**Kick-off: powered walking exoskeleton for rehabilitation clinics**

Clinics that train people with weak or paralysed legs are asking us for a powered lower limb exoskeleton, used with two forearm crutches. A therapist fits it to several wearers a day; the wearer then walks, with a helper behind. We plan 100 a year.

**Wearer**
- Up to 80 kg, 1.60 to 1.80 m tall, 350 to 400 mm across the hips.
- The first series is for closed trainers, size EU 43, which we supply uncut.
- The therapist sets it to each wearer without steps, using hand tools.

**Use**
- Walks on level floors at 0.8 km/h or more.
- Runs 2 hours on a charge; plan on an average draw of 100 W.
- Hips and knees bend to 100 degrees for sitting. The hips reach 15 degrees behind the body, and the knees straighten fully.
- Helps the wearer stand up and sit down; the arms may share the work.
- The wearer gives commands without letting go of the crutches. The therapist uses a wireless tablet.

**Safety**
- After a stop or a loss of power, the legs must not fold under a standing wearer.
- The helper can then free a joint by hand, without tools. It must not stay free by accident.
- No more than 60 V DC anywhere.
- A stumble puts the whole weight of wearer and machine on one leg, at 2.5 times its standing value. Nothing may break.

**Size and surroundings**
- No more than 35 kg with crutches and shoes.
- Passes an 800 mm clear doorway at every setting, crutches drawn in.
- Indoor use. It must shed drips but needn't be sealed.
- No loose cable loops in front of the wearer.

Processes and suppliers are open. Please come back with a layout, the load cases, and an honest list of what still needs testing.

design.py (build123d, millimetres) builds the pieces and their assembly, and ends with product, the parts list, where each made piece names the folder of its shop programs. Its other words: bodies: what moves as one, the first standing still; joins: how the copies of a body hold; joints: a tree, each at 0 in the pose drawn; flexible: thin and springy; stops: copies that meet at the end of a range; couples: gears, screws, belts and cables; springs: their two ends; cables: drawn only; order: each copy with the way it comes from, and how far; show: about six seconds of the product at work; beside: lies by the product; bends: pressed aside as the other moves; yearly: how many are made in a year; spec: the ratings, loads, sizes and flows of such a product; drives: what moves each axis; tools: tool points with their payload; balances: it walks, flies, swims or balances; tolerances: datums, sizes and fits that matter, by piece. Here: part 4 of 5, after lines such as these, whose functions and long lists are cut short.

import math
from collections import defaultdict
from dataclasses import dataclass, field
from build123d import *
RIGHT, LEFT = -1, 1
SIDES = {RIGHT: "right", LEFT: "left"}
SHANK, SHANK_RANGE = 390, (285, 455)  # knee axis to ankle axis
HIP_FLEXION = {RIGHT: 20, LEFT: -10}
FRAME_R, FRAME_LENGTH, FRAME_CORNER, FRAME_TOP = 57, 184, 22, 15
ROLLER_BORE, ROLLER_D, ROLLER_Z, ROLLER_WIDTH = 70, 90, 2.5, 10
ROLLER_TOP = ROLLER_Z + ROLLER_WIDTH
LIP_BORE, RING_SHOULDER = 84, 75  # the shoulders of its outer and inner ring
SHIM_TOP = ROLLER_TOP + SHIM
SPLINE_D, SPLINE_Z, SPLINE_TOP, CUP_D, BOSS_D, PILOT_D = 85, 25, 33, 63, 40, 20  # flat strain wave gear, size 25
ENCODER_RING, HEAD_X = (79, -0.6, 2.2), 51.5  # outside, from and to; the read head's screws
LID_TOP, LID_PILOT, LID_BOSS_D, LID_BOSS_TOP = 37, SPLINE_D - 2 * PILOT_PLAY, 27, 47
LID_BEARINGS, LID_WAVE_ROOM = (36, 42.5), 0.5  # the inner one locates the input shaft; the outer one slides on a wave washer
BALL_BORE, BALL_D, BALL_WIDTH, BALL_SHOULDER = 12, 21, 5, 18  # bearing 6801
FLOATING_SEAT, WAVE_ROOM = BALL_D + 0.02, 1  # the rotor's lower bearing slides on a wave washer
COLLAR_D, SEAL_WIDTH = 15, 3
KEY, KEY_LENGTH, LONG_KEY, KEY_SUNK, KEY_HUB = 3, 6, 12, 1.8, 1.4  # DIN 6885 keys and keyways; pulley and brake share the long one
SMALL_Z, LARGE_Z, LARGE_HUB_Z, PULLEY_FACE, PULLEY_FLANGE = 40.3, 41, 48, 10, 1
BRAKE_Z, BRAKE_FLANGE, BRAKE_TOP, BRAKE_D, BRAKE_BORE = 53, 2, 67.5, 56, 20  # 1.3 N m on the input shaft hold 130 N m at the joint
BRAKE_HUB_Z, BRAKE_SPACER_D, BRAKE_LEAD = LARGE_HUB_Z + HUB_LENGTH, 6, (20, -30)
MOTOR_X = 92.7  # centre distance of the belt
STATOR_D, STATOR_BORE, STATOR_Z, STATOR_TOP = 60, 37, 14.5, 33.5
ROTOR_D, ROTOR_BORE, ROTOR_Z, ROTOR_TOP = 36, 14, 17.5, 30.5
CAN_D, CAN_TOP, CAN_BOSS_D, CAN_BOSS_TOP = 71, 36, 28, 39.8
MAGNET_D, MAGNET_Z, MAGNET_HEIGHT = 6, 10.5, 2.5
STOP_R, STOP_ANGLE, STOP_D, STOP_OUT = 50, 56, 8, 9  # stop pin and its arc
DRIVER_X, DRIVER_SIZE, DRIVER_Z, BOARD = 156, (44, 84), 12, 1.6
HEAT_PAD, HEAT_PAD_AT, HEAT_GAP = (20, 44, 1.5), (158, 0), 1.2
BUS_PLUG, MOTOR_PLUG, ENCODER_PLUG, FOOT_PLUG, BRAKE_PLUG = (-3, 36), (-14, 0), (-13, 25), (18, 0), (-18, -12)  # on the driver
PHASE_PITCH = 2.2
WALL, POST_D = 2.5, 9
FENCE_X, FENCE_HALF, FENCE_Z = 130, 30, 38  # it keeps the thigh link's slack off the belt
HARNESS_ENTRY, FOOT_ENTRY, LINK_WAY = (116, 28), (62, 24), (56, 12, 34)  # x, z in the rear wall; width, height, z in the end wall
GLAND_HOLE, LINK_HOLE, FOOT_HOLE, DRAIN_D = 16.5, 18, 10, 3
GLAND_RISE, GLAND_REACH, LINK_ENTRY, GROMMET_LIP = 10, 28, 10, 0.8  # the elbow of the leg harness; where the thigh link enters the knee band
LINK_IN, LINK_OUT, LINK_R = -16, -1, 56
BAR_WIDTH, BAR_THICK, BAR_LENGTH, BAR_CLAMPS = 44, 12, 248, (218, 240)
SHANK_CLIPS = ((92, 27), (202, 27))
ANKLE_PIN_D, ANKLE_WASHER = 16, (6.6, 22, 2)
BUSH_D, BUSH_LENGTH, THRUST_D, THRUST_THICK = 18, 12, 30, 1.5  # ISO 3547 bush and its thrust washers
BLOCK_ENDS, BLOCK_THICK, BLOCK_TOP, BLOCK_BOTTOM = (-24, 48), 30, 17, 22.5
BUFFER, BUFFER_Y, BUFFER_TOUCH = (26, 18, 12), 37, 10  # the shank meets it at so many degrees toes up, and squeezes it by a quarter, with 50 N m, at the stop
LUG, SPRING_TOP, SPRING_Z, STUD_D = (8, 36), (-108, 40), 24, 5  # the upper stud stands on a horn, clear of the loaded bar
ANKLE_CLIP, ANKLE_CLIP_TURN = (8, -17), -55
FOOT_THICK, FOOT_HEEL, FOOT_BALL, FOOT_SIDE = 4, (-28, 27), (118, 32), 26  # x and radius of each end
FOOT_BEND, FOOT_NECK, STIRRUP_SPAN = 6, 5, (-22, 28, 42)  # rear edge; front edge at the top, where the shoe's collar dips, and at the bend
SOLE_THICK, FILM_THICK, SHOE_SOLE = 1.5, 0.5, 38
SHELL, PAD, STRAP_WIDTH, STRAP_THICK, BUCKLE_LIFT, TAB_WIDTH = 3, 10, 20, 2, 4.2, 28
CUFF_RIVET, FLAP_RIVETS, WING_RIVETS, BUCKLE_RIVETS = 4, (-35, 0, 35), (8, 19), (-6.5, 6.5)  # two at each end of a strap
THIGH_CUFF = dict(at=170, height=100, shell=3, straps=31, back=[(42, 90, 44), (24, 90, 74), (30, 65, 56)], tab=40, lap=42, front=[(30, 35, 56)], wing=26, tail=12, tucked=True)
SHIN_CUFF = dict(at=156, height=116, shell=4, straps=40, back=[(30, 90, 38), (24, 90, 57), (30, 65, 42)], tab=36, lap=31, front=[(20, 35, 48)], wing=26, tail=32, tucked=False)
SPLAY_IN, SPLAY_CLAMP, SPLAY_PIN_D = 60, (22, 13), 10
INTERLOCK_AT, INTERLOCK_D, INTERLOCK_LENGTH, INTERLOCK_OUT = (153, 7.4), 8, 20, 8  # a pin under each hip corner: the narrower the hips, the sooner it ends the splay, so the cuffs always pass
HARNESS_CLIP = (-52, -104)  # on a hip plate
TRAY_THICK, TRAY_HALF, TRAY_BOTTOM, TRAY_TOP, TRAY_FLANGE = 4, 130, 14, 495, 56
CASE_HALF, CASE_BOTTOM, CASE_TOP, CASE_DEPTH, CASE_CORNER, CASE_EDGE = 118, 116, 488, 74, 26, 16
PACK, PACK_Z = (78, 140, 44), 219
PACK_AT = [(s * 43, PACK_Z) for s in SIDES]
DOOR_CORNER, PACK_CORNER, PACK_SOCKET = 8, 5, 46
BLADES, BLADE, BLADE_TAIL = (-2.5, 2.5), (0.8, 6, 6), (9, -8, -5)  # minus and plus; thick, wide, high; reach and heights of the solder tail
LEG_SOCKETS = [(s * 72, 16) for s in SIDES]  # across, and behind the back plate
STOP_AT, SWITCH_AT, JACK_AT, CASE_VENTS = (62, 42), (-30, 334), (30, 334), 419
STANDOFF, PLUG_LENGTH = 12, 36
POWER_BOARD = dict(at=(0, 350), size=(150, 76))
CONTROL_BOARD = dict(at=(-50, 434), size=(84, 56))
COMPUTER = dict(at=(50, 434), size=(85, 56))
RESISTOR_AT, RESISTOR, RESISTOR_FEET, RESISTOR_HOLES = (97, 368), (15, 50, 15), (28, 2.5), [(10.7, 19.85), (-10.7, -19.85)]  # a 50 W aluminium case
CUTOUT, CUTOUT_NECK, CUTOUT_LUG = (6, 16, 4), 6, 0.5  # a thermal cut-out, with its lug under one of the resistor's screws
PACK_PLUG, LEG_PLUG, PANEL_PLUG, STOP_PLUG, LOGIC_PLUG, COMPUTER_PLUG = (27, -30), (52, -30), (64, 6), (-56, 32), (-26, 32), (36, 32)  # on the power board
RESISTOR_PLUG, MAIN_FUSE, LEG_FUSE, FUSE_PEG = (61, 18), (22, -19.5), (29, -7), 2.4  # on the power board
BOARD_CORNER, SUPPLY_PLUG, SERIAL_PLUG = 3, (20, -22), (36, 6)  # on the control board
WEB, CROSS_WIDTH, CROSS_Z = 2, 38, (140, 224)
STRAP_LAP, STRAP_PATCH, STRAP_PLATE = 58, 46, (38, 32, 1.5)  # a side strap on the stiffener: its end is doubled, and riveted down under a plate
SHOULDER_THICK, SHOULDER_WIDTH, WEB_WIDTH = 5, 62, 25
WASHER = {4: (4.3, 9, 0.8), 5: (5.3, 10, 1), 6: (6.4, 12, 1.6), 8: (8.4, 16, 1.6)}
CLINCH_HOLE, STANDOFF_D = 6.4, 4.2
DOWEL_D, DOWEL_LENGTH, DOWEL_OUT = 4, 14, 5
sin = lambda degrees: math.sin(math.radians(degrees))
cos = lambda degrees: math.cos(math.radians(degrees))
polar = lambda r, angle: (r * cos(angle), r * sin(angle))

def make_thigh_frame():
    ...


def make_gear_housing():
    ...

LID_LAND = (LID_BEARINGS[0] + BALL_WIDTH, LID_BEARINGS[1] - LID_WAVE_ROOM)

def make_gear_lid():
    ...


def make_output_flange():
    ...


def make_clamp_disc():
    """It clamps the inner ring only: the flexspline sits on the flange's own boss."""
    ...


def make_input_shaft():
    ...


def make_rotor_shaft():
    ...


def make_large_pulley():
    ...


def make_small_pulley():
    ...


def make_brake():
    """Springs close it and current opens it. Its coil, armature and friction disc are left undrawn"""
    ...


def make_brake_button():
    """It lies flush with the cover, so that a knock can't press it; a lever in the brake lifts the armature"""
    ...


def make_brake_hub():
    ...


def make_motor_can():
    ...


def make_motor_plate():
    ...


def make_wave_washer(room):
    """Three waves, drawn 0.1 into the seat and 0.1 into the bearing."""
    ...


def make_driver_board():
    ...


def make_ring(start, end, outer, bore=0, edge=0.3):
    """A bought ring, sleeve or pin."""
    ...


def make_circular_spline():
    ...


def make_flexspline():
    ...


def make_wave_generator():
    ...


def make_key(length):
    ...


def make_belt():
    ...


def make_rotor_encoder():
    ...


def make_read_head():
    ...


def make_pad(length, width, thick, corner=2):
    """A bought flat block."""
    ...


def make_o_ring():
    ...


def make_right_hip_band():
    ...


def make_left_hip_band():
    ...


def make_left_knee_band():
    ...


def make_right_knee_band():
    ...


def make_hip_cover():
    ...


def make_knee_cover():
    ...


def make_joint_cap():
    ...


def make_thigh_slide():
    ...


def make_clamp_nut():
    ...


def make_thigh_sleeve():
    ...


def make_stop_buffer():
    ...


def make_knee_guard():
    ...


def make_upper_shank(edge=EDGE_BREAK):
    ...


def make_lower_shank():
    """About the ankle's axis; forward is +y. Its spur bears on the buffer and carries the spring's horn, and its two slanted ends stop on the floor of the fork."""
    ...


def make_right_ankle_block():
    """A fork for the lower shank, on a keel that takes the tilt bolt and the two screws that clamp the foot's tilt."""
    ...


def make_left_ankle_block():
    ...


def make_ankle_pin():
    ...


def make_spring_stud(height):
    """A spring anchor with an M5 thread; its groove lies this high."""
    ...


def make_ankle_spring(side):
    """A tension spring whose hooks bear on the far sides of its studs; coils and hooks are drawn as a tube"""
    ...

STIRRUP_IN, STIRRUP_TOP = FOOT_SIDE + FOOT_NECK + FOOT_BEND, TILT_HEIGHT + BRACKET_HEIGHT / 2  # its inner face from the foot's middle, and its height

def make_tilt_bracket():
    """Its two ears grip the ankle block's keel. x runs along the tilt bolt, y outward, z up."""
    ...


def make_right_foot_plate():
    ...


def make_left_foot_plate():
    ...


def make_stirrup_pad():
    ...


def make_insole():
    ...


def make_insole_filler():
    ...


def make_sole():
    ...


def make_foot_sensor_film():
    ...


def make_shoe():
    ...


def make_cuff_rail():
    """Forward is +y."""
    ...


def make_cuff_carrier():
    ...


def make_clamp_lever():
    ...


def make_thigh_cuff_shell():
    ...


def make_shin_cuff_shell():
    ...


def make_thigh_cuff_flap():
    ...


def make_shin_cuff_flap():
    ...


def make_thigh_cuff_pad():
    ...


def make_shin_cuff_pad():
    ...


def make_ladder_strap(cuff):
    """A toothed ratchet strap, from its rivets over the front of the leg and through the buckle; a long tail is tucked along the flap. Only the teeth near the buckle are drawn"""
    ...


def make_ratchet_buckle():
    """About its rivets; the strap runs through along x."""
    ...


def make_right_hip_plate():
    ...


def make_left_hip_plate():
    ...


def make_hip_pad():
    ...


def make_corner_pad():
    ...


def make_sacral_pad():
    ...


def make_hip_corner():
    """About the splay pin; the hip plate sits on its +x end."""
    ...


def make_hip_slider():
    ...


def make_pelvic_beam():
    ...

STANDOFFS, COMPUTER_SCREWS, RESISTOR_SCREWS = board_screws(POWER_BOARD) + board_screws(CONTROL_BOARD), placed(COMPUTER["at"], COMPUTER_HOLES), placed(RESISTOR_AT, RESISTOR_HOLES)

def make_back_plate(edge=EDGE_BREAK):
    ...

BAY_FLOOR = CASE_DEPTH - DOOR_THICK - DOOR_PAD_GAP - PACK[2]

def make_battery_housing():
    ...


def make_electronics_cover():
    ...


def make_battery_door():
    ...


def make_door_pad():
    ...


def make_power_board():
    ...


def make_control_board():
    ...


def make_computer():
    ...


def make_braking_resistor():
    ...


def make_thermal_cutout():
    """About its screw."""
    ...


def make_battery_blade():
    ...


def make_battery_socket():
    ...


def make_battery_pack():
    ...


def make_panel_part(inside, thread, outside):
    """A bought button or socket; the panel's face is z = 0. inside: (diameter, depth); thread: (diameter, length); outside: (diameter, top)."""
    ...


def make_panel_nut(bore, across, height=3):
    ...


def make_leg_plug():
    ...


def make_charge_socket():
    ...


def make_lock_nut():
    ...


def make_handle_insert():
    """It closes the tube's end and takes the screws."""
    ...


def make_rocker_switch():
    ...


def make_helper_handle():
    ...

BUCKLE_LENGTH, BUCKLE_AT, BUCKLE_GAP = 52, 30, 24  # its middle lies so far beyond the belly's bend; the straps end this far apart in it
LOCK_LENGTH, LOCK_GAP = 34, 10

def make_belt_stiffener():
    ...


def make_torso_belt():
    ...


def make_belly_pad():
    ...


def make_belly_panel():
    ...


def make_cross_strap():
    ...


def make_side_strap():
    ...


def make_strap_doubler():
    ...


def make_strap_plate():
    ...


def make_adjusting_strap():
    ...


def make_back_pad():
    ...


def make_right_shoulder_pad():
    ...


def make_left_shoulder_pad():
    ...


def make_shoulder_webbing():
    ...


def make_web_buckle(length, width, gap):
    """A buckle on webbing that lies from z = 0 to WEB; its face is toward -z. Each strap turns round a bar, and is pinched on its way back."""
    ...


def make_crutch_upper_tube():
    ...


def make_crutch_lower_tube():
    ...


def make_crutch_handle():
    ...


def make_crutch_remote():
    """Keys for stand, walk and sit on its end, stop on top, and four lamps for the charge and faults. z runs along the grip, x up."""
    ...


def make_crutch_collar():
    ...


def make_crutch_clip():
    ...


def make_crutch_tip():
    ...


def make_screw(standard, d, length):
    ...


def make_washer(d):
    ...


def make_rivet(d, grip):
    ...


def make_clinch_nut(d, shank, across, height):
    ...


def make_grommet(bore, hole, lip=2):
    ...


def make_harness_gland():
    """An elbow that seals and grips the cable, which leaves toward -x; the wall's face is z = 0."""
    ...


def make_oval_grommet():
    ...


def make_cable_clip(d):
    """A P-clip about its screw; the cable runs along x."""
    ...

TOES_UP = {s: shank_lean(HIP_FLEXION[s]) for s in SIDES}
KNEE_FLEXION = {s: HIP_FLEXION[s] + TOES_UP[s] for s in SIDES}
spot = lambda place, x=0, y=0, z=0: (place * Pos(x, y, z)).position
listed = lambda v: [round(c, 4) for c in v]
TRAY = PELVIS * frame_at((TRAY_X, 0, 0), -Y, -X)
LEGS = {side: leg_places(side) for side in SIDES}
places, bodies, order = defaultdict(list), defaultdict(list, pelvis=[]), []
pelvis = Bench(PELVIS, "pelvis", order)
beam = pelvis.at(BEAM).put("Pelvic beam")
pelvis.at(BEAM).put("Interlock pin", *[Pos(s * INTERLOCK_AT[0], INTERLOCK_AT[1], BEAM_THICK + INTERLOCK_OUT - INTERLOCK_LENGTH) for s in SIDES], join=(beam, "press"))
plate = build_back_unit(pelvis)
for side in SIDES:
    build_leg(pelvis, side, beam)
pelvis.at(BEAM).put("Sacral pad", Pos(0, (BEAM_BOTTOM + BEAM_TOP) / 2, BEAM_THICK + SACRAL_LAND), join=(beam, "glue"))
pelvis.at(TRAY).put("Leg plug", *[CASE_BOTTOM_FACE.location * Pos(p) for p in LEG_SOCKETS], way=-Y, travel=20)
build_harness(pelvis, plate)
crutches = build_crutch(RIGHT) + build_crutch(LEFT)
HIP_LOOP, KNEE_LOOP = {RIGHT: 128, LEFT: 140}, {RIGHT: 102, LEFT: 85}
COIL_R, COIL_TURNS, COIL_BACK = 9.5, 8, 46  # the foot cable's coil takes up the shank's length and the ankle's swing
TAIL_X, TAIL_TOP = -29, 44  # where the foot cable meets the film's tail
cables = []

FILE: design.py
def lay(d, *corners, finish="black rubber"):
    """A cable along straight runs with round corners. Each corner: body, frame and place in that frame."""
    spots = [spot(frame, *at) for _, frame, at in corners]
    ways = [(b - a).normalized() for a, b in zip(spots, spots[1:])]
    needs = [0, *(math.tan(math.radians(a.get_angle(b) / 2)) for a, b in zip(ways, ways[1:])), 0]
    room = [(b - a).length / (m + n) if m + n else 0 for a, b, m, n in zip(spots, spots[1:], needs, needs[1:])]
    through = [(corners[0][0], spots[0], ways[0])]
    for k in range(1, len(spots) - 1):
        r, a, b = min(room[k - 1], room[k], 12 * d), ways[k - 1], ways[k]
        middle = spots[k] + (b - a).normalized() * r * (math.hypot(1, needs[k]) - 1)
        for at, way in ((spots[k] - a * r * needs[k], a), (middle, a + b), (spots[k] + b * r * needs[k], b)):
            if (at - through[-1][1]).length > d and (at - spots[-1]).length > d:
                through.append((corners[k][0], at, way.normalized()))
    through.append((corners[-1][0], spots[-1], ways[-1]))
    cables.append({"d": d, "finish": finish, "through": [[body, listed(at), listed(way)] for body, at, way in through]})


def on(body, frame, *points):
    return [(body, frame, point) for point in points]


driver_plug = lambda plug, y=1: (DRIVER_X + plug[0], y * plug[1])
PLUG_Z = DRIVER_Z + BOARD + 8


def wire_drive(body, frame):
    rise, (x, _) = MOTOR_X + CAN_D / 2 + 3, driver_plug(MOTOR_PLUG)
    for k, colour in ((-1, "red"), (0, "yellow"), (1, "blue")):
        y = k * PHASE_PITCH
        lay(1.6, *on(body, frame, (MOTOR_X + STATOR_D / 2, y, 17), (rise - 0.5, y, 17), (rise - 0.5, 1.4 * y, 34), (x, 1.4 * y, 34), (x, 1.4 * y, PLUG_Z)), finish=f"{colour} plastic")
    for s, start in ((1, [(MOTOR_X + 7, 11, 7.5), (MOTOR_X + 18, 11, 5.5)]), (-1, [(HEAD_X + 7, -4, 4.4), (66, -4, 4.4), (78, -11.2, 4.6), (MOTOR_X + 14, -11.2, 4.6)])):
        x, y = driver_plug(ENCODER_PLUG, s)
        lay(1.6, *on(body, frame, *start, (rise + 1.5, s * 16, 5), (rise + 1.5, s * 20, 27), (x, y, 27), (x, y, PLUG_Z - 3)), finish="grey plastic")
    x, y = driver_plug(BRAKE_PLUG)
    lay(2, *on(body, frame, (*BRAKE_LEAD, BRAKE_Z), (*BRAKE_LEAD, 41), (MOTOR_X + 16, BRAKE_LEAD[1], 41), (rise - 6, y - 4, 33), (x, y, 33), (x, y, PLUG_Z - 3)))


def wire_leg(side):
    leg, name = LEGS[side], SIDES[side]
    arm, upper, lower, shank = (f"{name} {part}" for part in ("hip arm", "upper thigh", "lower thigh", "upper shank"))
    wire_drive(upper, leg["thigh"])
    wire_drive(lower, leg["knee"])
    rear = lambda *points: [(x, side * y, z) for x, y, z in points]
    across, behind = -side * LEG_SOCKETS[1][0], LEG_SOCKETS[1][1]
    clip, (entry, level), (bus, edge) = HARNESS_CLIP[0] + 9.5, HARNESS_ENTRY, driver_plug(BUS_PLUG)
    elbow = FRAME_R + GLAND_RISE
    lay(7, *on("pelvis", TRAY, (across, CASE_BOTTOM - PLUG_LENGTH, behind), (across, 6, behind + 22)),
        *on(arm, leg["hip"], *rear((-6, 214, 3.5), (clip, 150, 3.5), (clip, 58, 3.5), (clip + 12, 66, 62), (clip + 36, HIP_LOOP[side], 66))),
        *on(upper, leg["thigh"], *rear((18, HIP_LOOP[side] - 6, level + 4), (20, elbow, level), (entry - GLAND_REACH, elbow, level))))
    lay(7, *on(upper, leg["thigh"], *rear((entry, FRAME_R - 7, level), (entry, edge - 8, level), (bus, edge - 8, level - 2))))
    turned = lambda *points: [(x, -y, z) for x, y, z in points]
    slack = rear((bus, -edge, 32), (FENCE_X + 7, -12, 41), (FENCE_X + 7, 44, 41), (FRAME_LENGTH - 8, 44, 36), (FRAME_LENGTH - 8, -LINK_ENTRY, LINK_WAY[2]))
    lay(6, *on(upper, leg["thigh"], *slack), *on(lower, leg["knee"], *rear((FRAME_LENGTH, LINK_ENTRY + 0.01, LINK_WAY[2]), (bus, LINK_ENTRY, LINK_WAY[2]), (bus, edge, 32))))
    (entry, level), (x, _), (first, y), (second, _) = FOOT_ENTRY, driver_plug(FOOT_PLUG), *SHANK_CLIPS
    y, z = y + 7.5, LINK_OUT + 2.5
    start, end, corner = second + 22, SHANK - 40, COIL_R / cos(45)
    coil = [(start + (end - start) * k / (4 * COIL_TURNS), COIL_BACK - corner * cos(45 + 90 * k), z + corner * sin(45 + 90 * k)) for k in range(4 * COIL_TURNS + 1)]
    a, b = (c + d for c, d in zip(ANKLE_CLIP, polar(7.5, ANKLE_CLIP_TURN - 90)))
    lay(3, *on(lower, leg["knee"], *turned(*rear((x, 0, PLUG_Z - 2), (x, 0, 44), (x - 30, 24, 44), (124, 42, level), (entry, 42, level), (entry - 0.1, FRAME_R - WALL - 1, level), (entry, KNEE_LOOP[side], level), (0, KNEE_LOOP[side] - 4, 12)))),
        *on(shank, leg["shank"], *rear((first - 32, y + 12, z), (first - 14, y, z), (first + 14, y, z), (first + 38, y, -8), (second - 28, y, -8), (second - 12, y, z), (second + 12, y, z))),
        *on(f"{name} lower shank", leg["shank"], *rear(*coil)),
        *on(f"{name} ankle block", leg["block"] * leg["forward"], *rear(*[(a + k * cos(ANKLE_CLIP_TURN), -b - k * sin(ANKLE_CLIP_TURN), BLOCK_THICK / 2 + 2.5) for k in (-18, 20)])),
        *on(f"{name} foot", leg["foot"], *rear((TAIL_X - 8, STIRRUP_IN + 8, STIRRUP_TOP + 12), (TAIL_X, STIRRUP_IN + 2, STIRRUP_TOP - 4), (TAIL_X, STIRRUP_IN + 2, TAIL_TOP))))
    # The film's flat tail follows the outside of the stirrup; only above the shoe's collar does the round cable begin
    x, y, z = STIRRUP_SPAN[0] + 8, STIRRUP_IN + FOOT_THICK + FILM_THICK / 2, -FILM_THICK / 2
    bend = [(x, FOOT_SIDE + FOOT_NECK + r, FOOT_THICK + FOOT_BEND + h) for r, h in (polar(FOOT_THICK + FOOT_BEND + FILM_THICK, a) for a in (-75, -45, -15))]
    lay(FILM_THICK, *on(f"{name} foot", leg["foot"], *rear((x, FOOT_SIDE, z), *bend, (x, y, 24), (STIRRUP_SPAN[0], y, 34), (TAIL_X, STIRRUP_IN + 2, TAIL_TOP - 4), (TAIL_X, STIRRUP_IN + 2, TAIL_TOP))), finish="black plastic")


def wire_back_unit():
    plug = lambda board, at, s=1: (board["at"][0] + s * at[0], board["at"][1] + at[1])
    face = STANDOFF - TRAY_THICK + BOARD + 6
    wire = lambda d, *points, **words: lay(d, *on("pelvis", TRAY, *points), **words)
    for s in SIDES:
        x, y = plug(POWER_BOARD, PACK_PLUG, s)
        (a, b), level = (s * PACK_AT[1][0], PACK_Z + PACK_SOCKET + BLADE_TAIL[0]), BAY_FLOOR + sum(BLADE_TAIL[1:]) / 2
        for k, colour in zip(BLADES, ("black", "red")):
            wire(3.2, (a + k, b, level), (a + k, b + 17, level), (x + k, y - 20, level), (x + k, y, face + 2), finish=f"{colour} plastic")
        x, y = plug(POWER_BOARD, LEG_PLUG, s)
        wire(7, (s * LEG_SOCKETS[1][0], CASE_BOTTOM + 12, LEG_SOCKETS[1][1]), (s * LEG_SOCKETS[1][0], 270, 16), (x, 300, 17), (x, y, face))
    # The cover's three leads are long enough for it to be held 130 off the plate while they are plugged in
    for s, (a, b), depth in ((-1, SWITCH_AT, 17), (1, JACK_AT, 13)):
        x, y = plug(POWER_BOARD, PANEL_PLUG, s)
        for k, colour in ((-2, "red"), (2, "black" if s > 0 else "red")):
            wire(1.8, (a + k, b, CASE_DEPTH - depth), (a + k, b, 48), (a + k, 410 - s * k, 58), (x - k, 410 - s * k, 58), (x - k, y, 48), (x - k, y, face), finish=f"{colour} plastic")
    x, y = plug(POWER_BOARD, STOP_PLUG)
    wire(4, (-STOP_AT[0], CASE_TOP - 30, STOP_AT[1]), (-STOP_AT[0], 438, STOP_AT[1]), (-98, 420, 50), (-98, 346, 42), (x - 14, 346, 36), (x, y, 36), (x, y, face))
    x, y = plug(POWER_BOARD, RESISTOR_PLUG)
    low, high = ((RESISTOR_AT[0], RESISTOR_AT[1] + s * (RESISTOR[1] / 2 + 8), RESISTOR[2] / 2 + 1.2) for s in SIDES)
    a, b, level = RESISTOR_SCREWS[0][0], RESISTOR_SCREWS[0][1] - CUTOUT_NECK - CUTOUT[1], RESISTOR_FEET[1] + CUTOUT[2] / 2
    wire(1.8, low, (*low[:2], 30), (x, y - 2, 30), (x, y - 2, face), finish="red plastic")
    wire(1.8, (a - 1.4, b, level), (a - 1.4, b - 8, level), (a - 1.4, b - 8, 23), (low[0], high[1], 23), high, finish="red plastic")
    wire(1.8, (a + 1.4, b, level), (a + 1.4, b - 12, level), (a + 1.4, b - 12, 32), (x, y + 2, 32), (x, y + 2, face), finish="red plastic")
    (x, y), (a, b) = plug(POWER_BOARD, LOGIC_PLUG), plug(CONTROL_BOARD, SUPPLY_PLUG)
    wire(3.5, (x, y, face), (x, y, 42), (a, b, 42), (a, b, face), finish="grey plastic")
    (x, y), (a, b) = plug(POWER_BOARD, COMPUTER_PLUG), plug(COMPUTER, (-14, -23))
    wire(3, (x, y, face), (x, y, 38), (a, b, 38), (a, b, face - 6))
    (x, y), (a, b) = plug(CONTROL_BOARD, SERIAL_PLUG), plug(COMPUTER, (-22, 24.5))
    wire(3, (x, y, face), (x, y, 38), (a, b, 38), (a, b, face + 2.4), finish="grey plastic")


for side in SIDES:
    wire_leg(side)
wire_back_unit()


# ======== The gait, from heel strike to heel strike

# The knee stays nearly straight under load: at 6 degrees, wearer and machine on one leg ask 22 N m of it
STANCE = ((17, 6), (12, 6), (6, 6), (0, 6), (-5, 6), (-10, 7.7))  # hip, knee; the foot stays flat
SWING = ((-10, 7.7, 17.7), (-17, 24, 17), (-4, 64, BUFFER_TOUCH), (26, 70, BUFFER_TOUCH), (30, 34, BUFFER_TOUCH), (17, 6, -11))  # hip, knee, toes up


def stride(side, hip, knee, toes_up=None):
    toes_up = knee - hip if toes_up is None else toes_up
    name = SIDES[side]
    return {f"{name} hip": hip - HIP_FLEXION[side], f"{name} knee": round(knee - KNEE_FLEXION[side], 1), f"{name} ankle": round(toes_up - TOES_UP[side], 1)}


show = [{"move": stride(standing, *stance) | stride(-standing, *swing), "seconds": 0.3, "steady": True}
        for standing in (RIGHT, LEFT, RIGHT, LEFT) for stance, swing in zip(STANCE[1:], SWING[1:])]

if __name__ == "__main__":
    copies = lambda name, piece: [place * piece for place in places[name]]
    assembly = Compound(children=[
        *copies("Pelvic beam", make_pelvic_beam()),  # Pelvic beam
        *copies("Hip slider", make_hip_slider()),  # Hip slider
        *copies("Hip corner", make_hip_corner()),  # Hip corner
        *copies("Right hip plate", make_right_hip_plate()),  # Right hip plate
        *copies("Left hip plate", make_left_hip_plate()),  # Left hip plate
        *copies("Sacral pad", make_sacral_pad()),  # Sacral pad
        *copies("Corner pad", make_corner_pad()),  # Corner pad
        *copies("Hip pad", make_hip_pad()),  # Hip pad
        *copies("Back plate", make_back_plate()),  # Back plate
        *copies("Battery housing", make_battery_housing()),  # Battery housing
        *copies("Electronics cover", make_electronics_cover()),  # Electronics cover
        *copies("Battery door", make_battery_door()),  # Battery door
        *copies("Door pad", make_door_pad()),  # Door pad
        *copies("Helper handle", make_helper_handle()),  # Helper handle
        *copies("Handle insert", make_handle_insert()),  # Handle insert
        *copies("Power board", make_power_board()),  # Power board
        *copies("Control board", make_control_board()),  # Control board
        *copies("Driver board", make_driver_board()),  # Driver board
        *copies("Thigh frame", make_thigh_frame()),  # Thigh frame
        *copies("Gear housing", make_gear_housing()),  # Gear housing
        *copies("Gear lid", make_gear_lid()),  # Gear lid
        *copies("Output flange", make_output_flange()),  # Output flange
        *copies("Clamp disc", make_clamp_disc()),  # Clamp disc
        *copies("Input shaft", make_input_shaft()),  # Input shaft
        *copies("Rotor shaft", make_rotor_shaft()),  # Rotor shaft
        *copies("Motor can", make_motor_can()),  # Motor can
        *copies("Motor plate", make_motor_plate()),  # Motor plate
        *copies("Right hip band", make_right_hip_band()),  # Right hip band
        *copies("Left hip band", make_left_hip_band()),  # Left hip band
        *copies("Right knee band", make_right_knee_band()),  # Right knee band
        *copies("Left knee band", make_left_knee_band()),  # Left knee band
        *copies("Hip cover", make_hip_cover()),  # Hip cover
        *copies("Knee cover", make_knee_cover()),  # Knee cover
        *copies("Hip cap", make_joint_cap()),  # Hip cap
        *copies("Knee cap", make_joint_cap()),  # Knee cap
        *copies("Thigh slide", make_thigh_slide()),  # Thigh slide
        *copies("Thigh sleeve", make_thigh_sleeve()),  # Thigh sleeve
        *copies("Knee guard", make_knee_guard()),  # Knee guard
        *copies("Clamp nut", make_clamp_nut()),  # Clamp nut
        *copies("Upper shank", make_upper_shank()),  # Upper shank
        *copies("Stop buffer", make_stop_buffer()),  # Stop buffer
        *copies("Lower shank", make_lower_shank()),  # Lower shank
        *copies("Right ankle block", make_right_ankle_block()),  # Right ankle block
        *copies("Left ankle block", make_left_ankle_block()),  # Left ankle block
        *copies("Ankle pin", make_ankle_pin()),  # Ankle pin
        *copies("Right ankle spring", make_ankle_spring(RIGHT)),  # Right ankle spring
        *copies("Left ankle spring", make_ankle_spring(LEFT)),  # Left ankle spring
        *copies("Right foot plate", make_right_foot_plate()),  # Right foot plate
        *copies("Left foot plate", make_left_foot_plate()),  # Left foot plate
        *copies("Sole", make_sole()),  # Sole
        *copies("Tilt bracket", make_tilt_bracket()),  # Tilt bracket
        *copies("Stirrup pad", make_stirrup_pad()),  # Stirrup pad
        *copies("Insole", make_insole()),  # Insole
        *copies("Insole filler", make_insole_filler()),  # Insole filler
        *copies("Cuff rail", make_cuff_rail()),  # Cuff rail
        *copies("Cuff carrier", make_cuff_carrier()),  # Cuff carrier
        *copies("Thigh cuff shell", make_thigh_cuff_shell()),  # Thigh cuff shell
        *copies("Shin cuff shell", make_shin_cuff_shell()),  # Shin cuff shell
        *copies("Thigh cuff flap", make_thigh_cuff_flap()),  # Thigh cuff flap
        *copies("Shin cuff flap", make_shin_cuff_flap()),  # Shin cuff flap
        *copies("Thigh cuff pad", make_thigh_cuff_pad()),  # Thigh cuff pad
        *copies("Shin cuff pad", make_shin_cuff_pad()),  # Shin cuff pad
        *copies("Belt stiffener", make_belt_stiffener()),  # Belt stiffener
        *copies("Torso belt", make_torso_belt()),  # Torso belt
        *copies("Back pad", make_back_pad()),  # Back pad
        *copies("Belly pad", make_belly_pad()),  # Belly pad
        *copies("Belly panel", make_belly_panel()),  # Belly panel
        *copies("Cross strap", make_cross_strap()),  # Cross strap
        *copies("Side strap", make_side_strap()),  # Side strap
        *copies("Strap doubler", make_strap_doubler()),  # Strap doubler
        *copies("Strap plate", make_strap_plate()),  # Strap plate
        *copies("Adjusting strap", make_adjusting_strap()),  # Adjusting strap
        *copies("Right shoulder pad", make_right_shoulder_pad()),  # Right shoulder pad
        *copies("Left shoulder pad", make_left_shoulder_pad()),  # Left shoulder pad
        *copies("Shoulder webbing", make_shoulder_webbing()),  # Shoulder webbing
        *copies("Crutch upper tube", make_crutch_upper_tube()),  # Crutch upper tube
        *copies("Crutch lower tube", make_crutch_lower_tube()),  # Crutch lower tube
        *copies("Crutch handle", make_crutch_handle()),  # Crutch handle
        *copies("Crutch remote", make_crutch_remote()),  # Crutch remote
        *copies("Crutch collar", make_crutch_collar()),  # Crutch collar
        *copies("Circular spline", make_circular_spline()),  # Circular spline
        *copies("Flexspline", make_flexspline()),  # Flexspline
        *copies("Wave generator", make_wave_generator()),  # Wave generator
        *copies("Output bearing outer ring", make_ring(ROLLER_Z, ROLLER_TOP, ROLLER_D, (ROLLER_D + ROLLER_BORE) / 2 + 0.1, 0.5)),  # Output bearing outer ring
        *copies("Output bearing inner ring", make_ring(ROLLER_Z, ROLLER_TOP, (ROLLER_D + ROLLER_BORE) / 2, ROLLER_BORE, 0.5)),  # Output bearing inner ring
        *copies("Outer ring shim", make_ring(ROLLER_TOP, SHIM_TOP, ROLLER_D - 0.1, LIP_BORE, 0)),  # Outer ring shim
        *copies("Inner ring shim", make_ring(ROLLER_TOP, SHIM_TOP, RING_SHOULDER, ROLLER_BORE + 0.1, 0)),  # Inner ring shim
        *copies("Ball bearing outer ring", make_ring(0, BALL_WIDTH, BALL_D, COLLAR_D + 0.1)),  # Ball bearing outer ring
        *copies("Ball bearing inner ring", make_ring(0, BALL_WIDTH, COLLAR_D, BALL_BORE)),  # Ball bearing inner ring
        *copies("Motor stator", make_ring(STATOR_Z, STATOR_TOP, STATOR_D - 0.04, STATOR_BORE, 0.5)),  # Motor stator
        *copies("Motor rotor", make_ring(ROTOR_Z, ROTOR_TOP, ROTOR_D, ROTOR_BORE)),  # Motor rotor
        *copies("Toothed belt", make_belt()),  # Toothed belt
        *copies("Large pulley", make_large_pulley()),  # Large pulley
        *copies("Small pulley", make_small_pulley()),  # Small pulley
        *copies("Brake", make_brake()),  # Brake
        *copies("Brake button", make_brake_button()),  # Brake button
        *copies("Brake hub", make_brake_hub()),  # Brake hub
        *copies("Brake spacer", make_ring(LID_TOP, BRAKE_Z, BRAKE_SPACER_D, 3.2, 0)),  # Brake spacer
        *copies("Lip seal", make_ring(SPLINE_TOP, SPLINE_TOP + SEAL_WIDTH, BALL_D, COLLAR_D)),  # Lip seal
        *copies("Gear O-ring", make_o_ring()),  # Gear O-ring
        *copies("Shaft spacer", make_ring(LID_LAND[0], LID_BEARINGS[1], COLLAR_D, BALL_BORE + 0.1, 0)),  # Shaft spacer
        *copies("Shaft shim", make_ring(LID_BEARINGS[1] + BALL_WIDTH, LARGE_HUB_Z, COLLAR_D, BALL_BORE + 0.1, 0)),  # Shaft shim
        *copies("Wave washer", make_wave_washer(WAVE_ROOM)),  # Wave washer
        *copies("Lid wave washer", make_wave_washer(LID_WAVE_ROOM)),  # Lid wave washer
        *copies("Key", make_key(KEY_LENGTH)),  # Key
        *copies("Long key", make_key(LONG_KEY)),  # Long key
        *copies("Rotor encoder", make_rotor_encoder()),  # Rotor encoder
        *copies("Encoder magnet", make_ring(0, MAGNET_HEIGHT, MAGNET_D, edge=0.2)),  # Encoder magnet
        *copies("Output encoder read head", make_read_head()),  # Output encoder read head
        *copies("Encoder ring", make_ring(*ENCODER_RING[1:], ENCODER_RING[0], RING_SHOULDER + 0.05)),  # Encoder ring
        *copies("Thermal pad", make_pad(*HEAT_PAD, 3)),  # Thermal pad
        *copies("Computer", make_computer()),  # Computer
        *copies("Braking resistor", make_braking_resistor()),  # Braking resistor
        *copies("Thermal cut-out", make_thermal_cutout()),  # Thermal cut-out
        *copies("Battery pack", make_battery_pack()),  # Battery pack
        *copies("Battery socket", make_battery_socket()),  # Battery socket
        *copies("Battery blade", make_battery_blade()),  # Battery blade
        *copies("Stop button", make_panel_part((15.5, 30), (16, 7), [(22, 5), (14, 11), (30, 21)])),  # Stop button
        *copies("Power switch", make_rocker_switch()),  # Power switch
        *copies("Charge socket", make_charge_socket()),  # Charge socket
        *copies("Leg socket", make_panel_part((14, 12), (16, 7), [(21, 3), (16, 9)])),  # Leg socket
        *copies("Leg plug", make_leg_plug()),  # Leg plug
        *copies("Panel nut M16", make_panel_nut(16, 19)),  # Panel nut M16
        *copies("Panel nut M8", make_panel_nut(8, 11)),  # Panel nut M8
        *copies("Harness gland", make_harness_gland()),  # Harness gland
        *copies("Gland nut", make_panel_nut(16, 19, 4)),  # Gland nut
        *copies("Link grommet", make_grommet(6, LINK_HOLE, GROMMET_LIP)),  # Link grommet
        *copies("Foot cable grommet", make_grommet(3, FOOT_HOLE)),  # Foot cable grommet
        *copies("Oval grommet", make_oval_grommet()),  # Oval grommet
        *copies("Harness clip", make_cable_clip(7)),  # Harness clip
        *copies("Foot cable clip", make_cable_clip(3)),  # Foot cable clip
        *copies("Foot sensor film", make_foot_sensor_film()),  # Foot sensor film
        *copies("Ankle bush", make_ring(-BUSH_LENGTH / 2, BUSH_LENGTH / 2, BUSH_D + 0.04, ANKLE_PIN_D + 0.04)),  # Ankle bush
        *copies("Thrust washer", make_ring(0, THRUST_THICK, THRUST_D, ANKLE_PIN_D + 0.25, 0)),  # Thrust washer
        *copies("Ankle buffer", make_pad(*BUFFER, 1)),  # Ankle buffer
        *copies("Long spring stud", make_spring_stud(SPRING_Z - BAR_THICK / 2)),  # Long spring stud
        *copies("Short spring stud", make_spring_stud(SPRING_Z - BLOCK_THICK / 2)),  # Short spring stud
        *copies("Shoe", make_shoe()),  # Shoe
        *copies("Clamp lever", make_clamp_lever()),  # Clamp lever
        *copies("Ratchet buckle", make_ratchet_buckle()),  # Ratchet buckle
        *copies("Thigh ladder strap", make_ladder_strap(THIGH_CUFF)),  # Thigh ladder strap
        *copies("Shin ladder strap", make_ladder_strap(SHIN_CUFF)),  # Shin ladder strap
        *copies("Belt buckle", make_web_buckle(BUCKLE_LENGTH, CROSS_WIDTH, BUCKLE_GAP)),  # Belt buckle
        *copies("Ladder lock", make_web_buckle(LOCK_LENGTH, WEB_WIDTH, LOCK_GAP)),  # Ladder lock
        *copies("Crutch clip", make_crutch_clip()),  # Crutch clip
        *copies("Crutch tip", make_crutch_tip()),  # Crutch tip
        *copies("Stop pin", make_ring(0, STOP_OUT + FRAME_TOP, STOP_D, edge=0.6)),  # Stop pin
        *copies("Dowel", make_ring(0, DOWEL_LENGTH, DOWEL_D, edge=0.4)),  # Dowel
        *copies("Splay pin", make_ring(0, 16, SPLAY_PIN_D, edge=1)),  # Splay pin
        *copies("Interlock pin", make_ring(0, INTERLOCK_LENGTH, INTERLOCK_D, edge=0.8)),  # Interlock pin
        *copies("Gear housing screw", make_screw("ISO4762", 4, 16)),  # Gear housing screw
        *copies("Flexspline screw, thread lock", make_screw("ISO4762", 5, 16)),  # Flexspline screw, thread lock
        *copies("Spline screw", make_screw("ISO4762", 3, 18)),  # Spline screw
        *copies("Brake screw, thread lock", make_screw("ISO4762", 3, 35)),  # Brake screw, thread lock
        *copies("Link screw, thread lock", make_screw("ISO4762", 5, 20)),  # Link screw, thread lock
        *copies("Hub screw, thread lock", make_screw("ISO7380", 4, 8)),  # Hub screw, thread lock
        *copies("Motor can screw", make_screw("ISO10642", 3, 10)),  # Motor can screw
        *copies("Disc screw, thread lock", make_screw("ISO10642", 4, 10)),  # Disc screw, thread lock
        *copies("Motor plate screw", make_screw("ISO4762", 4, 12)),  # Motor plate screw
        *copies("Encoder screw", make_screw("ISO4762", 2.5, 6)),  # Encoder screw
        *copies("Board screw", make_screw("ISO7380", 3, 8)),  # Board screw
        *copies("Resistor screw", make_screw("ISO4762", 3, 6)),  # Resistor screw
        *copies("Computer screw", make_screw("ISO4762", 2.5, 6)),  # Computer screw
        *copies("Cap screw, thread lock", make_screw("ISO10642", 3, 6)),  # Cap screw, thread lock
        *copies("Cover screw, thread lock", make_screw("ISO4762", 3, 45)),  # Cover screw, thread lock
        *copies("Frame screw, thread lock", make_screw("ISO4762", 6, 16)),  # Frame screw, thread lock
        *copies("Shank clamp screw", make_screw("ISO4762", 8, 20)),  # Shank clamp screw
        *copies("Thigh clamp screw", make_screw("ISO7380", 8, 16)),  # Thigh clamp screw
        *copies("Pelvis clamp screw", make_screw("ISO4762", 8, 20)),  # Pelvis clamp screw
        *copies("Rail screw", make_screw("ISO7380", 5, 20)),  # Rail screw
        *copies("Thigh cuff screw", make_screw("ISO7380", 5, 10)),  # Thigh cuff screw
        *copies("Belt screw", make_screw("ISO7380", 5, 10)),  # Belt screw
        *copies("Shin cuff screw", make_screw("ISO7380", 5, 12)),  # Shin cuff screw
        *copies("Cuff lock screw", make_screw("ISO4762", 6, 25)),  # Cuff lock screw
        *copies("Clip screw", make_screw("ISO7380", 4, 8)),  # Clip screw
        *copies("Guard screw, thread lock", make_screw("ISO7380", 4, 8)),  # Guard screw, thread lock
        *copies("Housing screw", make_screw("ISO7380", 4, 10)),  # Housing screw
        *copies("Anchor screw, thread lock", make_screw("ISO7380", 5, 12)),  # Anchor screw, thread lock
        *copies("Handle screw, thread lock", make_screw("ISO7380", 6, 20)),  # Handle screw, thread lock
        *copies("Back plate screw, thread lock", make_screw("ISO4762", 6, 12)),  # Back plate screw, thread lock
        *copies("Tilt bolt", make_screw("ISO4762", 8, 70)),  # Tilt bolt
        *copies("Tilt nut", make_lock_nut()),  # Tilt nut
        *copies("Stirrup screw, thread lock", make_screw("ISO10642", 5, 12)),  # Stirrup screw, thread lock
        *copies("Ankle screw, thread lock", make_screw("ISO7380", 6, 12)),  # Ankle screw, thread lock
        *copies("Tilt clamp screw, thread lock", make_screw("ISO4762", 8, 20)),  # Tilt clamp screw, thread lock
        *copies("Hub washer", make_ring(0, 1, 12, 4.3, 0)),  # Hub washer
        *copies("Ankle washer", make_ring(0, *ANKLE_WASHER[::-1], 0)),  # Ankle washer
        *copies("Washer M4", make_washer(4)),  # Washer M4
        *copies("Washer M5", make_washer(5)),  # Washer M5
        *copies("Washer M6", make_washer(6)),  # Washer M6
        *copies("Washer M8", make_washer(8)),  # Washer M8
        *copies("Side strap rivet", make_rivet(CUFF_RIVET, SHELL + 2 * WEB + STRAP_PLATE[2])),  # Side strap rivet
        *copies("Thigh flap rivet", make_rivet(CUFF_RIVET, THIGH_CUFF["shell"] + SHELL)),  # Thigh flap rivet
        *copies("Shin flap rivet", make_rivet(CUFF_RIVET, SHIN_CUFF["shell"] + SHELL)),  # Shin flap rivet
        *copies("Buckle rivet", make_rivet(CUFF_RIVET, SHELL + 1.5)),  # Buckle rivet
        *copies("Thigh strap rivet", make_rivet(CUFF_RIVET, THIGH_CUFF["shell"] + STRAP_THICK + WASHER[4][2])),  # Thigh strap rivet
        *copies("Shin strap rivet", make_rivet(CUFF_RIVET, SHIN_CUFF["shell"] + STRAP_THICK + WASHER[4][2])),  # Shin strap rivet
        *copies("Crutch rivet", make_rivet(4, 28)),  # Crutch rivet
        *copies("Clinch nut", make_clinch_nut(5, CLINCH_HOLE, 8.7, 2)),  # Clinch nut
        *copies("Standoff", make_ring(0, STANDOFF, STANDOFF_D, 3, 0)),  # Standoff
        *copies("Computer standoff", make_ring(0, STANDOFF, STANDOFF_D, 2.5, 0)),  # Computer standoff
        *copies("Insert M4", make_ring(-6, 0, 5, 4, 0)),  # Insert M4
        *copies("Insert M3", make_ring(-5, 0, 4, 3, 0)),  # Insert M3
    ])

product = {
    "name": "Lower limb walking exoskeleton",
    "yearly": 100,
    "pieces": {
        "Pelvic beam": {"folder": "pelvic_beam", "material": "aluminium 7075-T6", "finish": "#1e1d20 anodised aluminium"},
        "Hip slider": {"folder": "hip_slider", "material": "aluminium 7075-T6", "finish": "#1e1d20 anodised aluminium"},
        "Hip corner": {"folder": "hip_corner", "material": "aluminium 7075-T6", "finish": "#1e1d20 anodised aluminium"},
        "Right hip plate": {"folder": "right_hip_plate", "material": "aluminium 7075-T6", "finish": "#1e1d20 anodised aluminium"},
        "Left hip plate": {"folder": "left_hip_plate", "material": "aluminium 7075-T6", "finish": "#1e1d20 anodised aluminium"},
        "Sacral pad": {"folder": "sacral_pad", "material": "foam", "finish": "black fabric"},
        "Corner pad": {"folder": "corner_pad", "material": "foam", "finish": "black fabric"},
        "Hip pad": {"folder": "hip_pad", "material": "foam", "finish": "black fabric"},
        "Back plate": {"folder": "back_plate", "material": "aluminium 5052-H32", "finish": "#1e1d20 anodised aluminium"},
        "Battery housing": {"folder": "battery_housing", "material": "PA12", "finish": "black paint"},
        "Electronics cover": {"folder": "electronics_cover", "material": "PA12", "finish": "black paint"},
        "Battery door": {"folder": "battery_door", "material": "ABS", "finish": "black plastic"},
        "Door pad": {"folder": "door_pad", "material": "foam", "finish": "black foam"},

        "Helper handle": {"folder": "helper_handle", "material": "aluminium 6063-T6", "finish": "#35323a anodised aluminium"},
        "Handle insert": {"folder": "handle_insert", "material": "aluminium 6061-T6", "finish": "#1e1d20 anodised aluminium"},
        "Power board": {"folder": "power_board", "material": "FR4", "finish": "green plastic"},
        "Control board": {"folder": "control_board", "material": "FR4", "finish": "green plastic"},
        "Driver board": {"folder": "driver_board", "material": "FR4", "finish": "green plastic"},
        "Thigh frame": {"folder": "thigh_frame", "material": "aluminium 7075-T6", "finish": "#8d868a anodised aluminium"},
        "Gear housing": {"folder": "gear_housing", "material": "aluminium 7075-T6", "finish": "aluminium"},
        "Gear lid": {"folder": "gear_lid", "material": "aluminium 7075-T6", "finish": "aluminium"},
        "Output flange": {"folder": "output_flange", "material": "aluminium 7075-T6", "finish": "aluminium"},
        "Clamp disc": {"folder": "clamp_disc", "material": "aluminium 7075-T6", "finish": "aluminium"},
        "Input shaft": {"folder": "input_shaft", "material": "alloy steel 42CrMo4", "finish": "steel"},
        "Rotor shaft": {"folder": "rotor_shaft", "material": "stainless steel 303", "finish": "stainless steel"},
        "Motor can": {"folder": "motor_can", "material": "aluminium 6061-T6", "finish": "#1e1d20 anodised aluminium"},
        "Motor plate": {"folder": "motor_plate", "material": "aluminium 6061-T6", "finish": "aluminium"},
        "Right hip band": {"folder": "right_hip_band", "material": "PA12", "finish": "#a39b99 paint"},
        "Left hip band": {"folder": "left_hip_band", "material": "PA12", "finish": "#a39b99 paint"},
        "Right knee band": {"folder": "right_knee_band", "material": "PA12", "finish": "#a39b99 paint"},
        "Left knee band": {"folder": "left_knee_band", "material": "PA12", "finish": "#a39b99 paint"},
        "Hip cover": {"folder": "hip_cover", "material": "PA12", "finish": "black paint"},
        "Knee cover": {"folder": "knee_cover", "material": "PA12", "finish": "black paint"},
        "Hip cap": {"folder": "joint_cap", "material": "aluminium 6061-T6", "finish": "#1e1d20 anodised aluminium"},
        "Knee cap": {"folder": "joint_cap", "material": "aluminium 6061-T6", "finish": "aluminium"},
        "Thigh slide": {"folder": "thigh_slide", "material": "aluminium 7075-T6", "finish": "#8d868a anodised aluminium"},
        "Thigh sleeve": {"folder": "thigh_sleeve", "material": "aluminium 7075-T6", "finish": "#8d868a anodised aluminium"},
        "Knee guard": {"folder": "knee_guard", "material": "acetal (POM)", "finish": "black plastic"},
        "Clamp nut": {"folder": "clamp_nut", "material": "stainless steel 303", "finish": "stainless steel"},
        "Upper shank": {"folder": "upper_shank", "material": "aluminium 7075-T6", "finish": "#1e1d20 anodised aluminium"},
        "Stop buffer": {"folder": "stop_buffer", "material": "rubber NBR", "finish": "black rubber"},
        "Lower shank": {"folder": "lower_shank", "material": "aluminium 7075-T6", "finish": "#1e1d20 anodised aluminium"},
        "Right ankle block": {"folder": "right_ankle_block", "material": "aluminium 7075-T6", "finish": "#1e1d20 anodised aluminium"},
        "Left ankle block": {"folder": "left_ankle_block", "material": "aluminium 7075-T6", "finish": "#1e1d20 anodised aluminium"},
        "Ankle pin": {"folder": "ankle_pin", "material": "stainless steel 303", "finish": "stainless steel"},
        "Right ankle spring": {"folder": "right_ankle_spring", "material": "spring steel", "finish": "steel"},
        "Left ankle spring": {"folder": "left_ankle_spring", "material": "spring steel", "finish": "steel"},
        "Right foot plate": {"folder": "right_foot_plate", "material": "stainless steel 420", "finish": "stainless steel"},
        "Left foot plate": {"folder": "left_foot_plate", "material": "stainless steel 420", "finish": "stainless steel"},
        "Sole": {"folder": "sole", "material": "rubber", "finish": "black rubber"},
        "Tilt bracket": {"folder": "tilt_bracket", "material": "aluminium 7075-T6", "finish": "#1e1d20 anodised aluminium"},
        "Stirrup pad": {"folder": "stirrup_pad", "material": "foam", "finish": "black foam"},
        "Insole": {"folder": "insole", "material": "foam", "finish": "black fabric"},
        "Insole filler": {"folder": "insole_filler", "material": "foam", "finish": "black foam"},
        "Cuff rail": {"folder": "cuff_rail", "material": "aluminium 7075-T6", "finish": "#1e1d20 anodised aluminium"},
        "Cuff carrier": {"folder": "cuff_carrier", "material": "aluminium 7075-T6", "finish": "#1e1d20 anodised aluminium"},
        "Thigh cuff shell": {"folder": "thigh_cuff_shell", "material": "aluminium 7075-T6", "finish": "#1e1d20 anodised aluminium"},
        "Shin cuff shell": {"folder": "shin_cuff_shell", "material": "aluminium 7075-T6", "finish": "#1e1d20 anodised aluminium"},
        "Thigh cuff flap": {"folder": "thigh_cuff_flap", "material": "PP", "finish": "black plastic"},
        "Shin cuff flap": {"folder": "shin_cuff_flap", "material": "PP", "finish": "black plastic"},
        "Thigh cuff pad": {"folder": "thigh_cuff_pad", "material": "foam", "finish": "black fabric"},
        "Shin cuff pad": {"folder": "shin_cuff_pad", "material": "foam", "finish": "black fabric"},
        "Belt stiffener": {"folder": "belt_stiffener", "material": "ABS", "finish": "black plastic"},
        "Torso belt": {"folder": "torso_belt", "material": "foam", "finish": "black fabric"},
        "Back pad": {"folder": "back_pad", "material": "foam", "finish": "black fabric"},
        "Belly pad": {"folder": "belly_pad", "material": "foam", "finish": "black fabric"},
        "Belly panel": {"folder": "belly_panel", "material": "fabric", "finish": "#2b2628 fabric"},
        "Cross strap": {"folder": "cross_strap", "material": "fabric", "finish": "black fabric"},
        "Side strap": {"folder": "side_strap", "material": "fabric", "finish": "black fabric"},
        "Strap doubler": {"folder": "strap_doubler", "material": "fabric", "finish": "black fabric"},
        "Strap plate": {"folder": "strap_plate", "material": "stainless steel 304", "finish": "black paint"},
        "Adjusting strap": {"folder": "adjusting_strap", "material": "fabric", "finish": "black fabric"},
        "Right shoulder pad": {"folder": "right_shoulder_pad", "material": "fabric", "finish": "black fabric"},
        "Left shoulder pad": {"folder": "left_shoulder_pad", "material": "fabric", "finish": "black fabric"},
        "Shoulder webbing": {"folder": "shoulder_webbing", "material": "fabric", "finish": "black fabric"},
        "Crutch upper tube": {"folder": "crutch_upper_tube", "material": "aluminium 6061-T6", "finish": "aluminium"},
        "Crutch lower tube": {"folder": "crutch_lower_tube", "material": "aluminium 6061-T6", "finish": "aluminium"},
        "Crutch handle": {"bought": "forearm crutch handle with open arm cuff, for 22 mm tube", "finish": "#27408f plastic", "material": "PA6", "grams": 230},
        "Crutch remote": {"bought": "wireless Bluetooth thumb remote with four keys, four lamps and its own coin cell", "finish": "black plastic", "material": "ABS", "grams": 22},
        "Crutch collar": {"bought": "crutch guide collar for 22 and 19 mm tube", "finish": "#27408f plastic", "material": "PA6", "grams": 12},
        "Circular spline": {"bought": "strain wave gear set CSD-25-100, size 25, 100:1, with keyed hub 10", "finish": "steel", "material": "steel", "grams": 140},
        "Flexspline": {"bought": "strain wave gear set CSD-25-100, size 25, 100:1, with keyed hub 10", "finish": "steel", "material": "steel", "grams": 35},
        "Wave generator": {"bought": "strain wave gear set CSD-25-100, size 25, 100:1, with keyed hub 10", "finish": "steel", "material": "steel", "grams": 75},
        "Output bearing outer ring": {"bought": "crossed roller bearing 70 x 90 x 10, sealed, C0 21 kN", "finish": "steel", "material": "steel", "grams": 95},
        "Output bearing inner ring": {"bought": "crossed roller bearing 70 x 90 x 10, sealed, C0 21 kN", "finish": "steel", "material": "steel", "grams": 85},
        "Outer ring shim": {"bought": "shim ring 84 x 90 x 0.2, picked from a set in steps of 0.02", "finish": "steel", "material": "steel", "grams": 1.3},
        "Inner ring shim": {"bought": "shim ring 70 x 75 x 0.2, picked from a set in steps of 0.02", "finish": "steel", "material": "steel", "grams": 0.9},
        "Ball bearing outer ring": {"bought": "BEARING 6801"},
        "Ball bearing inner ring": {"bought": "BEARING 6801"},
        "Motor stator": {"bought": "frameless brushless motor 60 x 19, 48 V 220 W, 0.5 Nm", "finish": "copper", "material": "steel", "grams": 190},
        "Motor rotor": {"bought": "frameless brushless motor 60 x 19, 48 V 220 W, 0.5 Nm", "finish": "steel", "material": "steel", "grams": 70},
        "Toothed belt": {"bought": "toothed belt HTD 306-3M-09, 3 mm pitch, 9 wide", "finish": "black rubber", "material": "rubber", "grams": 7},
        "Large pulley": {"bought": "timing pulley HTD 3M, 48 teeth, for a 9 mm belt, one flange, bored 10 with keyway", "finish": "aluminium", "material": "aluminium", "grams": 32},
        "Small pulley": {"bought": "timing pulley HTD 3M, 32 teeth, for a 9 mm belt, one flange, bored 10 with keyway", "finish": "aluminium", "material": "aluminium", "grams": 15},
        "Brake": {"bought": "spring-applied brake 56 x 14.5, 1.3 Nm, 48 V 6 W, with self-returning push-button release and keyed hub 10", "finish": "blackened steel", "material": "steel", "grams": 210},
        "Brake button": {"bought": "spring-applied brake 56 x 14.5, 1.3 Nm, 48 V 6 W, with self-returning push-button release and keyed hub 10", "finish": "aluminium", "material": "aluminium", "grams": 1.5},
        "Brake hub": {"bought": "spring-applied brake 56 x 14.5, 1.3 Nm, 48 V 6 W, with self-returning push-button release and keyed hub 10", "finish": "steel", "material": "steel", "grams": 10},
        "Brake spacer": {"bought": "spacer sleeve 3.2 x 6 x 16", "finish": "steel", "material": "steel", "grams": 2.5},
        "Lip seal": {"bought": "shaft lip seal 15 x 21 x 3 NBR", "finish": "black rubber", "material": "rubber NBR", "grams": 2},
        "Gear O-ring": {"bought": "ORING 69x1", "finish": "black rubber", "material": "rubber NBR"},
        "Shaft spacer": {"bought": "shim ring 12 x 15 x 1.5", "finish": "steel", "material": "steel", "grams": 0.7},
        "Shaft shim": {"bought": "shim ring 12 x 15 x 0.5", "finish": "steel", "material": "steel", "grams": 0.2},
        "Wave washer": {"bought": "wave spring washer 18 x 20.6 x 0.25 for a 21 mm bearing, 2 high when free", "finish": "blackened steel", "material": "spring steel", "grams": 0.2, "flexible": True},
        "Lid wave washer": {"bought": "wave spring washer 18 x 20.6 x 0.25 for a 21 mm bearing, 1.2 high when free", "finish": "blackened steel", "material": "spring steel", "grams": 0.2, "flexible": True},
        "Key": {"bought": "parallel key DIN 6885 A 3x3x6", "finish": "steel", "material": "steel", "grams": 0.4},
        "Long key": {"bought": "parallel key DIN 6885 A 3x3x12", "finish": "steel", "material": "steel", "grams": 0.8},
        "Rotor encoder": {"bought": "magnetic rotor encoder, 12 bit SSI, 3.3 V", "finish": "black plastic", "material": "PBT-GF30", "grams": 7},
        "Encoder magnet": {"bought": "MAGNET 6x2.5"},
        "Output encoder read head": {"bought": "read head of an absolute ring encoder, 17 bit SSI, 3.3 V", "finish": "black plastic", "material": "PBT-GF30", "grams": 3},
        "Encoder ring": {"bought": "magnetic encoder ring 75 x 79 x 2.8", "finish": "blackened steel", "material": "steel", "grams": 10},
        "Thermal pad": {"bought": "thermal gap pad 20 x 44 x 1.5", "finish": "grey rubber", "material": "silicone", "grams": 3},
        "Computer": {"bought": "single-board computer 85 x 56 with Wi-Fi and Bluetooth, 5 V 5 W", "finish": "green plastic", "material": "FR4", "grams": 55},
        "Braking resistor": {"bought": "aluminium-housed wirewound resistor 22 ohm, 50 W, 250 W for 5 s", "finish": "#b8963c anodised aluminium", "material": "aluminium", "grams": 32},
        "Thermal cut-out": {"bought": "self-holding bimetal thermal cut-out with lug, opens at 85 C, 60 V DC 5 A", "finish": "white plastic", "material": "PBT-GF30", "grams": 2},
        "Battery pack": {"bought": "lithium-ion battery pack 25.55 V 5.7 Ah with protection board and thermistor", "finish": "dark grey plastic", "material": "ABS", "grams": 820},
        "Battery socket": {"bought": "battery blade socket, 2 poles, 30 A", "finish": "black plastic", "material": "PA6-GF30", "grams": 6},
        "Battery blade": {"bought": "battery blade socket, 2 poles, 30 A", "finish": "brass", "material": "brass", "grams": 0.7},
        "Stop button": {"bought": "emergency stop button 16 mm, latching, 2 NC, 60 V 1 A", "finish": "red plastic", "material": "PC", "grams": 25, "threads": [{"male": True, "d": 16, "pitch": 1, "from": [0, 0, 0], "to": [0, 0, -7]}]},
        "Power switch": {"bought": "SWITCH rocker"},
        "Charge socket": {"bought": "JACK 5.5x2.1"},
        "Leg socket": {"bought": "keyed circular panel socket M16, 2 x 15 A and 4 signal poles", "finish": "chrome", "material": "brass", "grams": 22, "threads": [{"male": True, "d": 16, "pitch": 1, "from": [0, 0, 0], "to": [0, 0, -7]}, {"male": True, "d": 16, "pitch": 1, "from": [0, 0, 3], "to": [0, 0, 9]}]},
        "Leg plug": {"bought": "keyed circular plug with coupling ring M16, 2 x 15 A and 4 signal poles", "finish": "chrome", "material": "brass", "grams": 30, "threads": [{"male": False, "d": 16, "pitch": 1, "from": [0, 0, 3], "to": [0, 0, 9]}]},
        "Panel nut M16": {"bought": "panel nut M16x1", "finish": "steel", "material": "brass", "grams": 3, "threads": [{"male": False, "d": 16, "pitch": 1, "from": [0, 0, 0], "to": [0, 0, 3]}]},
        "Panel nut M8": {"bought": "panel nut M8x1", "finish": "steel", "material": "brass", "grams": 1, "threads": [{"male": False, "d": 8, "pitch": 1, "from": [0, 0, 0], "to": [0, 0, 3]}]},
        "Harness gland": {"bought": "elbow cable gland M16x1.5 for 5 to 8 mm cable, IP68", "finish": "black plastic", "material": "PA6", "grams": 11, "threads": [{"male": True, "d": 16, "pitch": 1.5, "from": [0, 0, 0], "to": [0, 0, -7]}]},
        "Gland nut": {"bought": "gland lock nut M16x1.5", "finish": "steel", "material": "brass", "grams": 4, "threads": [{"male": False, "d": 16, "pitch": 1.5, "from": [0, 0, 0], "to": [0, 0, 4]}]},
        "Link grommet": {"bought": "sealing cable grommet 6 x 18", "finish": "black rubber", "material": "rubber", "grams": 2},
        "Foot cable grommet": {"bought": "split cable grommet 3 x 10", "finish": "black rubber", "material": "rubber", "grams": 0.5},
        "Oval grommet": {"bought": "oval cable grommet for a slot 56 x 12", "finish": "black rubber", "material": "rubber", "grams": 2},
        "Harness clip": {"bought": "cable P-clip 7 mm", "finish": "black plastic", "material": "PA6", "grams": 1},
        "Foot cable clip": {"bought": "cable P-clip 3 mm", "finish": "black plastic", "material": "PA6", "grams": 0.6},
        "Foot sensor film": {"bought": "insole film with four force-sensing resistors", "finish": "black plastic", "material": "PET", "grams": 6},
        "Ankle bush": {"bought": "steel-backed PTFE plain bush ISO 3547 16 x 18 x 12", "finish": "steel", "material": "steel", "grams": 4.8},
        "Thrust washer": {"bought": "steel-backed PTFE thrust washer 16 x 30 x 1.5", "finish": "steel", "material": "steel", "grams": 5.5},
        "Ankle buffer": {"bought": "polyurethane spring block 26 x 18 x 12, 90 Shore A", "finish": "black rubber", "material": "rubber", "grams": 6.6},
        "Long spring stud": {"bought": "spring anchor stud M5 x 27", "finish": "stainless steel", "material": "stainless steel", "grams": 7, "threads": [{"male": True, "d": 5, "pitch": 0.8, "from": [0, 0, 0], "to": [0, 0, -6]}]},
        "Short spring stud": {"bought": "spring anchor stud M5 x 18", "finish": "stainless steel", "material": "stainless steel", "grams": 4, "threads": [{"male": True, "d": 5, "pitch": 0.8, "from": [0, 0, 0], "to": [0, 0, -6]}]},
        "Shoe": {"bought": "trainer shoe size 43 with three hook-and-loop straps", "finish": "#f1eeee leather", "material": "leather", "grams": 380},
        "Clamp lever": {"bought": "adjustable clamping lever M6 x 20", "finish": "black plastic", "material": "PA6-GF30", "grams": 32, "threads": [{"male": True, "d": 6, "pitch": 1, "from": [0, 0, 0], "to": [0, 0, -20]}]},
        "Ratchet buckle": {"bought": "ratchet buckle for 20 mm ladder strap", "finish": "aluminium", "material": "aluminium", "grams": 20},
        "Thigh ladder strap": {"bought": "ladder strap 20 x 200", "finish": "#5a5048 plastic", "material": "TPU", "grams": 10},
        "Shin ladder strap": {"bought": "ladder strap 20 x 135", "finish": "black plastic", "material": "TPU", "grams": 6.5},
        "Belt buckle": {"bought": "side release buckle for 38 mm webbing", "finish": "#3c3a3e plastic", "material": "acetal (POM)", "grams": 18},
        "Ladder lock": {"bought": "ladder lock for 25 mm webbing", "finish": "black plastic", "material": "acetal (POM)", "grams": 6},
        "Crutch clip": {"bought": "crutch height clip with 6 mm steel pin", "finish": "#27408f plastic", "material": "PA6", "grams": 9},
        "Crutch tip": {"bought": "crutch tip for 19 mm tube", "finish": "#27408f rubber", "material": "rubber", "grams": 42},
        "Stop pin": {"bought": "hardened dowel pin ISO 8734 8 m6 x 24, 60 HRC", "finish": "steel", "material": "bearing steel 100Cr6", "grams": 9.4},
        "Dowel": {"bought": "ISO2338 4x14"},
        "Splay pin": {"bought": "ISO2338 10x16"},
        "Interlock pin": {"bought": "ISO2338 8x20"},
        "Gear housing screw": {"bought": "ISO4762 M4x16"},
        "Flexspline screw, thread lock": {"bought": "ISO4762 M5x16"},
        "Spline screw": {"bought": "ISO4762 M3x18"},
        "Brake screw, thread lock": {"bought": "ISO4762 M3x35"},
        "Link screw, thread lock": {"bought": "ISO4762 M5x20"},
        "Hub screw, thread lock": {"bought": "ISO7380 M4x8"},
        "Motor can screw": {"bought": "ISO10642 M3x10"},
        "Disc screw, thread lock": {"bought": "ISO10642 M4x10"},
        "Motor plate screw": {"bought": "ISO4762 M4x12"},
        "Encoder screw": {"bought": "ISO4762 M2.5x6"},
        "Board screw": {"bought": "ISO7380 M3x8"},
        "Resistor screw": {"bought": "ISO4762 M3x6"},
        "Computer screw": {"bought": "ISO4762 M2.5x6"},
        "Cap screw, thread lock": {"bought": "ISO10642 M3x6"},
        "Cover screw, thread lock": {"bought": "ISO4762 M3x45", "finish": "stainless steel"},
        "Frame screw, thread lock": {"bought": "ISO4762 M6x16"},
        "Shank clamp screw": {"bought": "ISO4762 M8x20"},
        "Thigh clamp screw": {"bought": "ISO7380 M8x16"},
        "Pelvis clamp screw": {"bought": "ISO4762 M8x20"},
        "Rail screw": {"bought": "ISO7380 M5x20", "finish": "stainless steel"},
        "Thigh cuff screw": {"bought": "ISO7380 M5x10"},
        "Belt screw": {"bought": "ISO7380 M5x10"},
        "Shin cuff screw": {"bought": "ISO7380 M5x12"},
        "Cuff lock screw": {"bought": "ISO4762 M6x25"},
        "Clip screw": {"bought": "ISO7380 M4x8"},
        "Guard screw, thread lock": {"bought": "ISO7380 M4x8"},
        "Housing screw": {"bought": "ISO7380 M4x10"},
        "Anchor screw, thread lock": {"bought": "ISO7380 M5x12"},
        "Handle screw, thread lock": {"bought": "ISO7380 M6x20"},
        "Back plate screw, thread lock": {"bought": "ISO4762 M6x12"},
        "Tilt bolt": {"bought": "ISO4762 M8x70"},
        "Tilt nut": {"bought": "ISO7040 M8"},
        "Stirrup screw, thread lock": {"bought": "ISO10642 M5x12"},
        "Ankle screw, thread lock": {"bought": "ISO7380 M6x12"},
        "Tilt clamp screw, thread lock": {"bought": "ISO4762 M8x20"},
        "Hub washer": {"bought": "wide washer DIN 9021 4.3 x 12 x 1", "finish": "steel", "material": "steel", "grams": 0.8},
        "Ankle washer": {"bought": "wide washer DIN 440 6.6 x 22 x 2", "finish": "steel", "material": "steel", "grams": 5.4},
        "Washer M4": {"bought": "ISO7089 M4"},
        "Washer M5": {"bought": "ISO7089 M5"},
        "Washer M6": {"bought": "ISO7089 M6"},
        "Washer M8": {"bought": "ISO7089 M8"},
        "Side strap rivet": {"bought": "RIVET 4x8.5"},
        "Thigh flap rivet": {"bought": "RIVET 4x6"},
        "Shin flap rivet": {"bought": "RIVET 4x7"},
        "Buckle rivet": {"bought": "RIVET 4x4.5"},
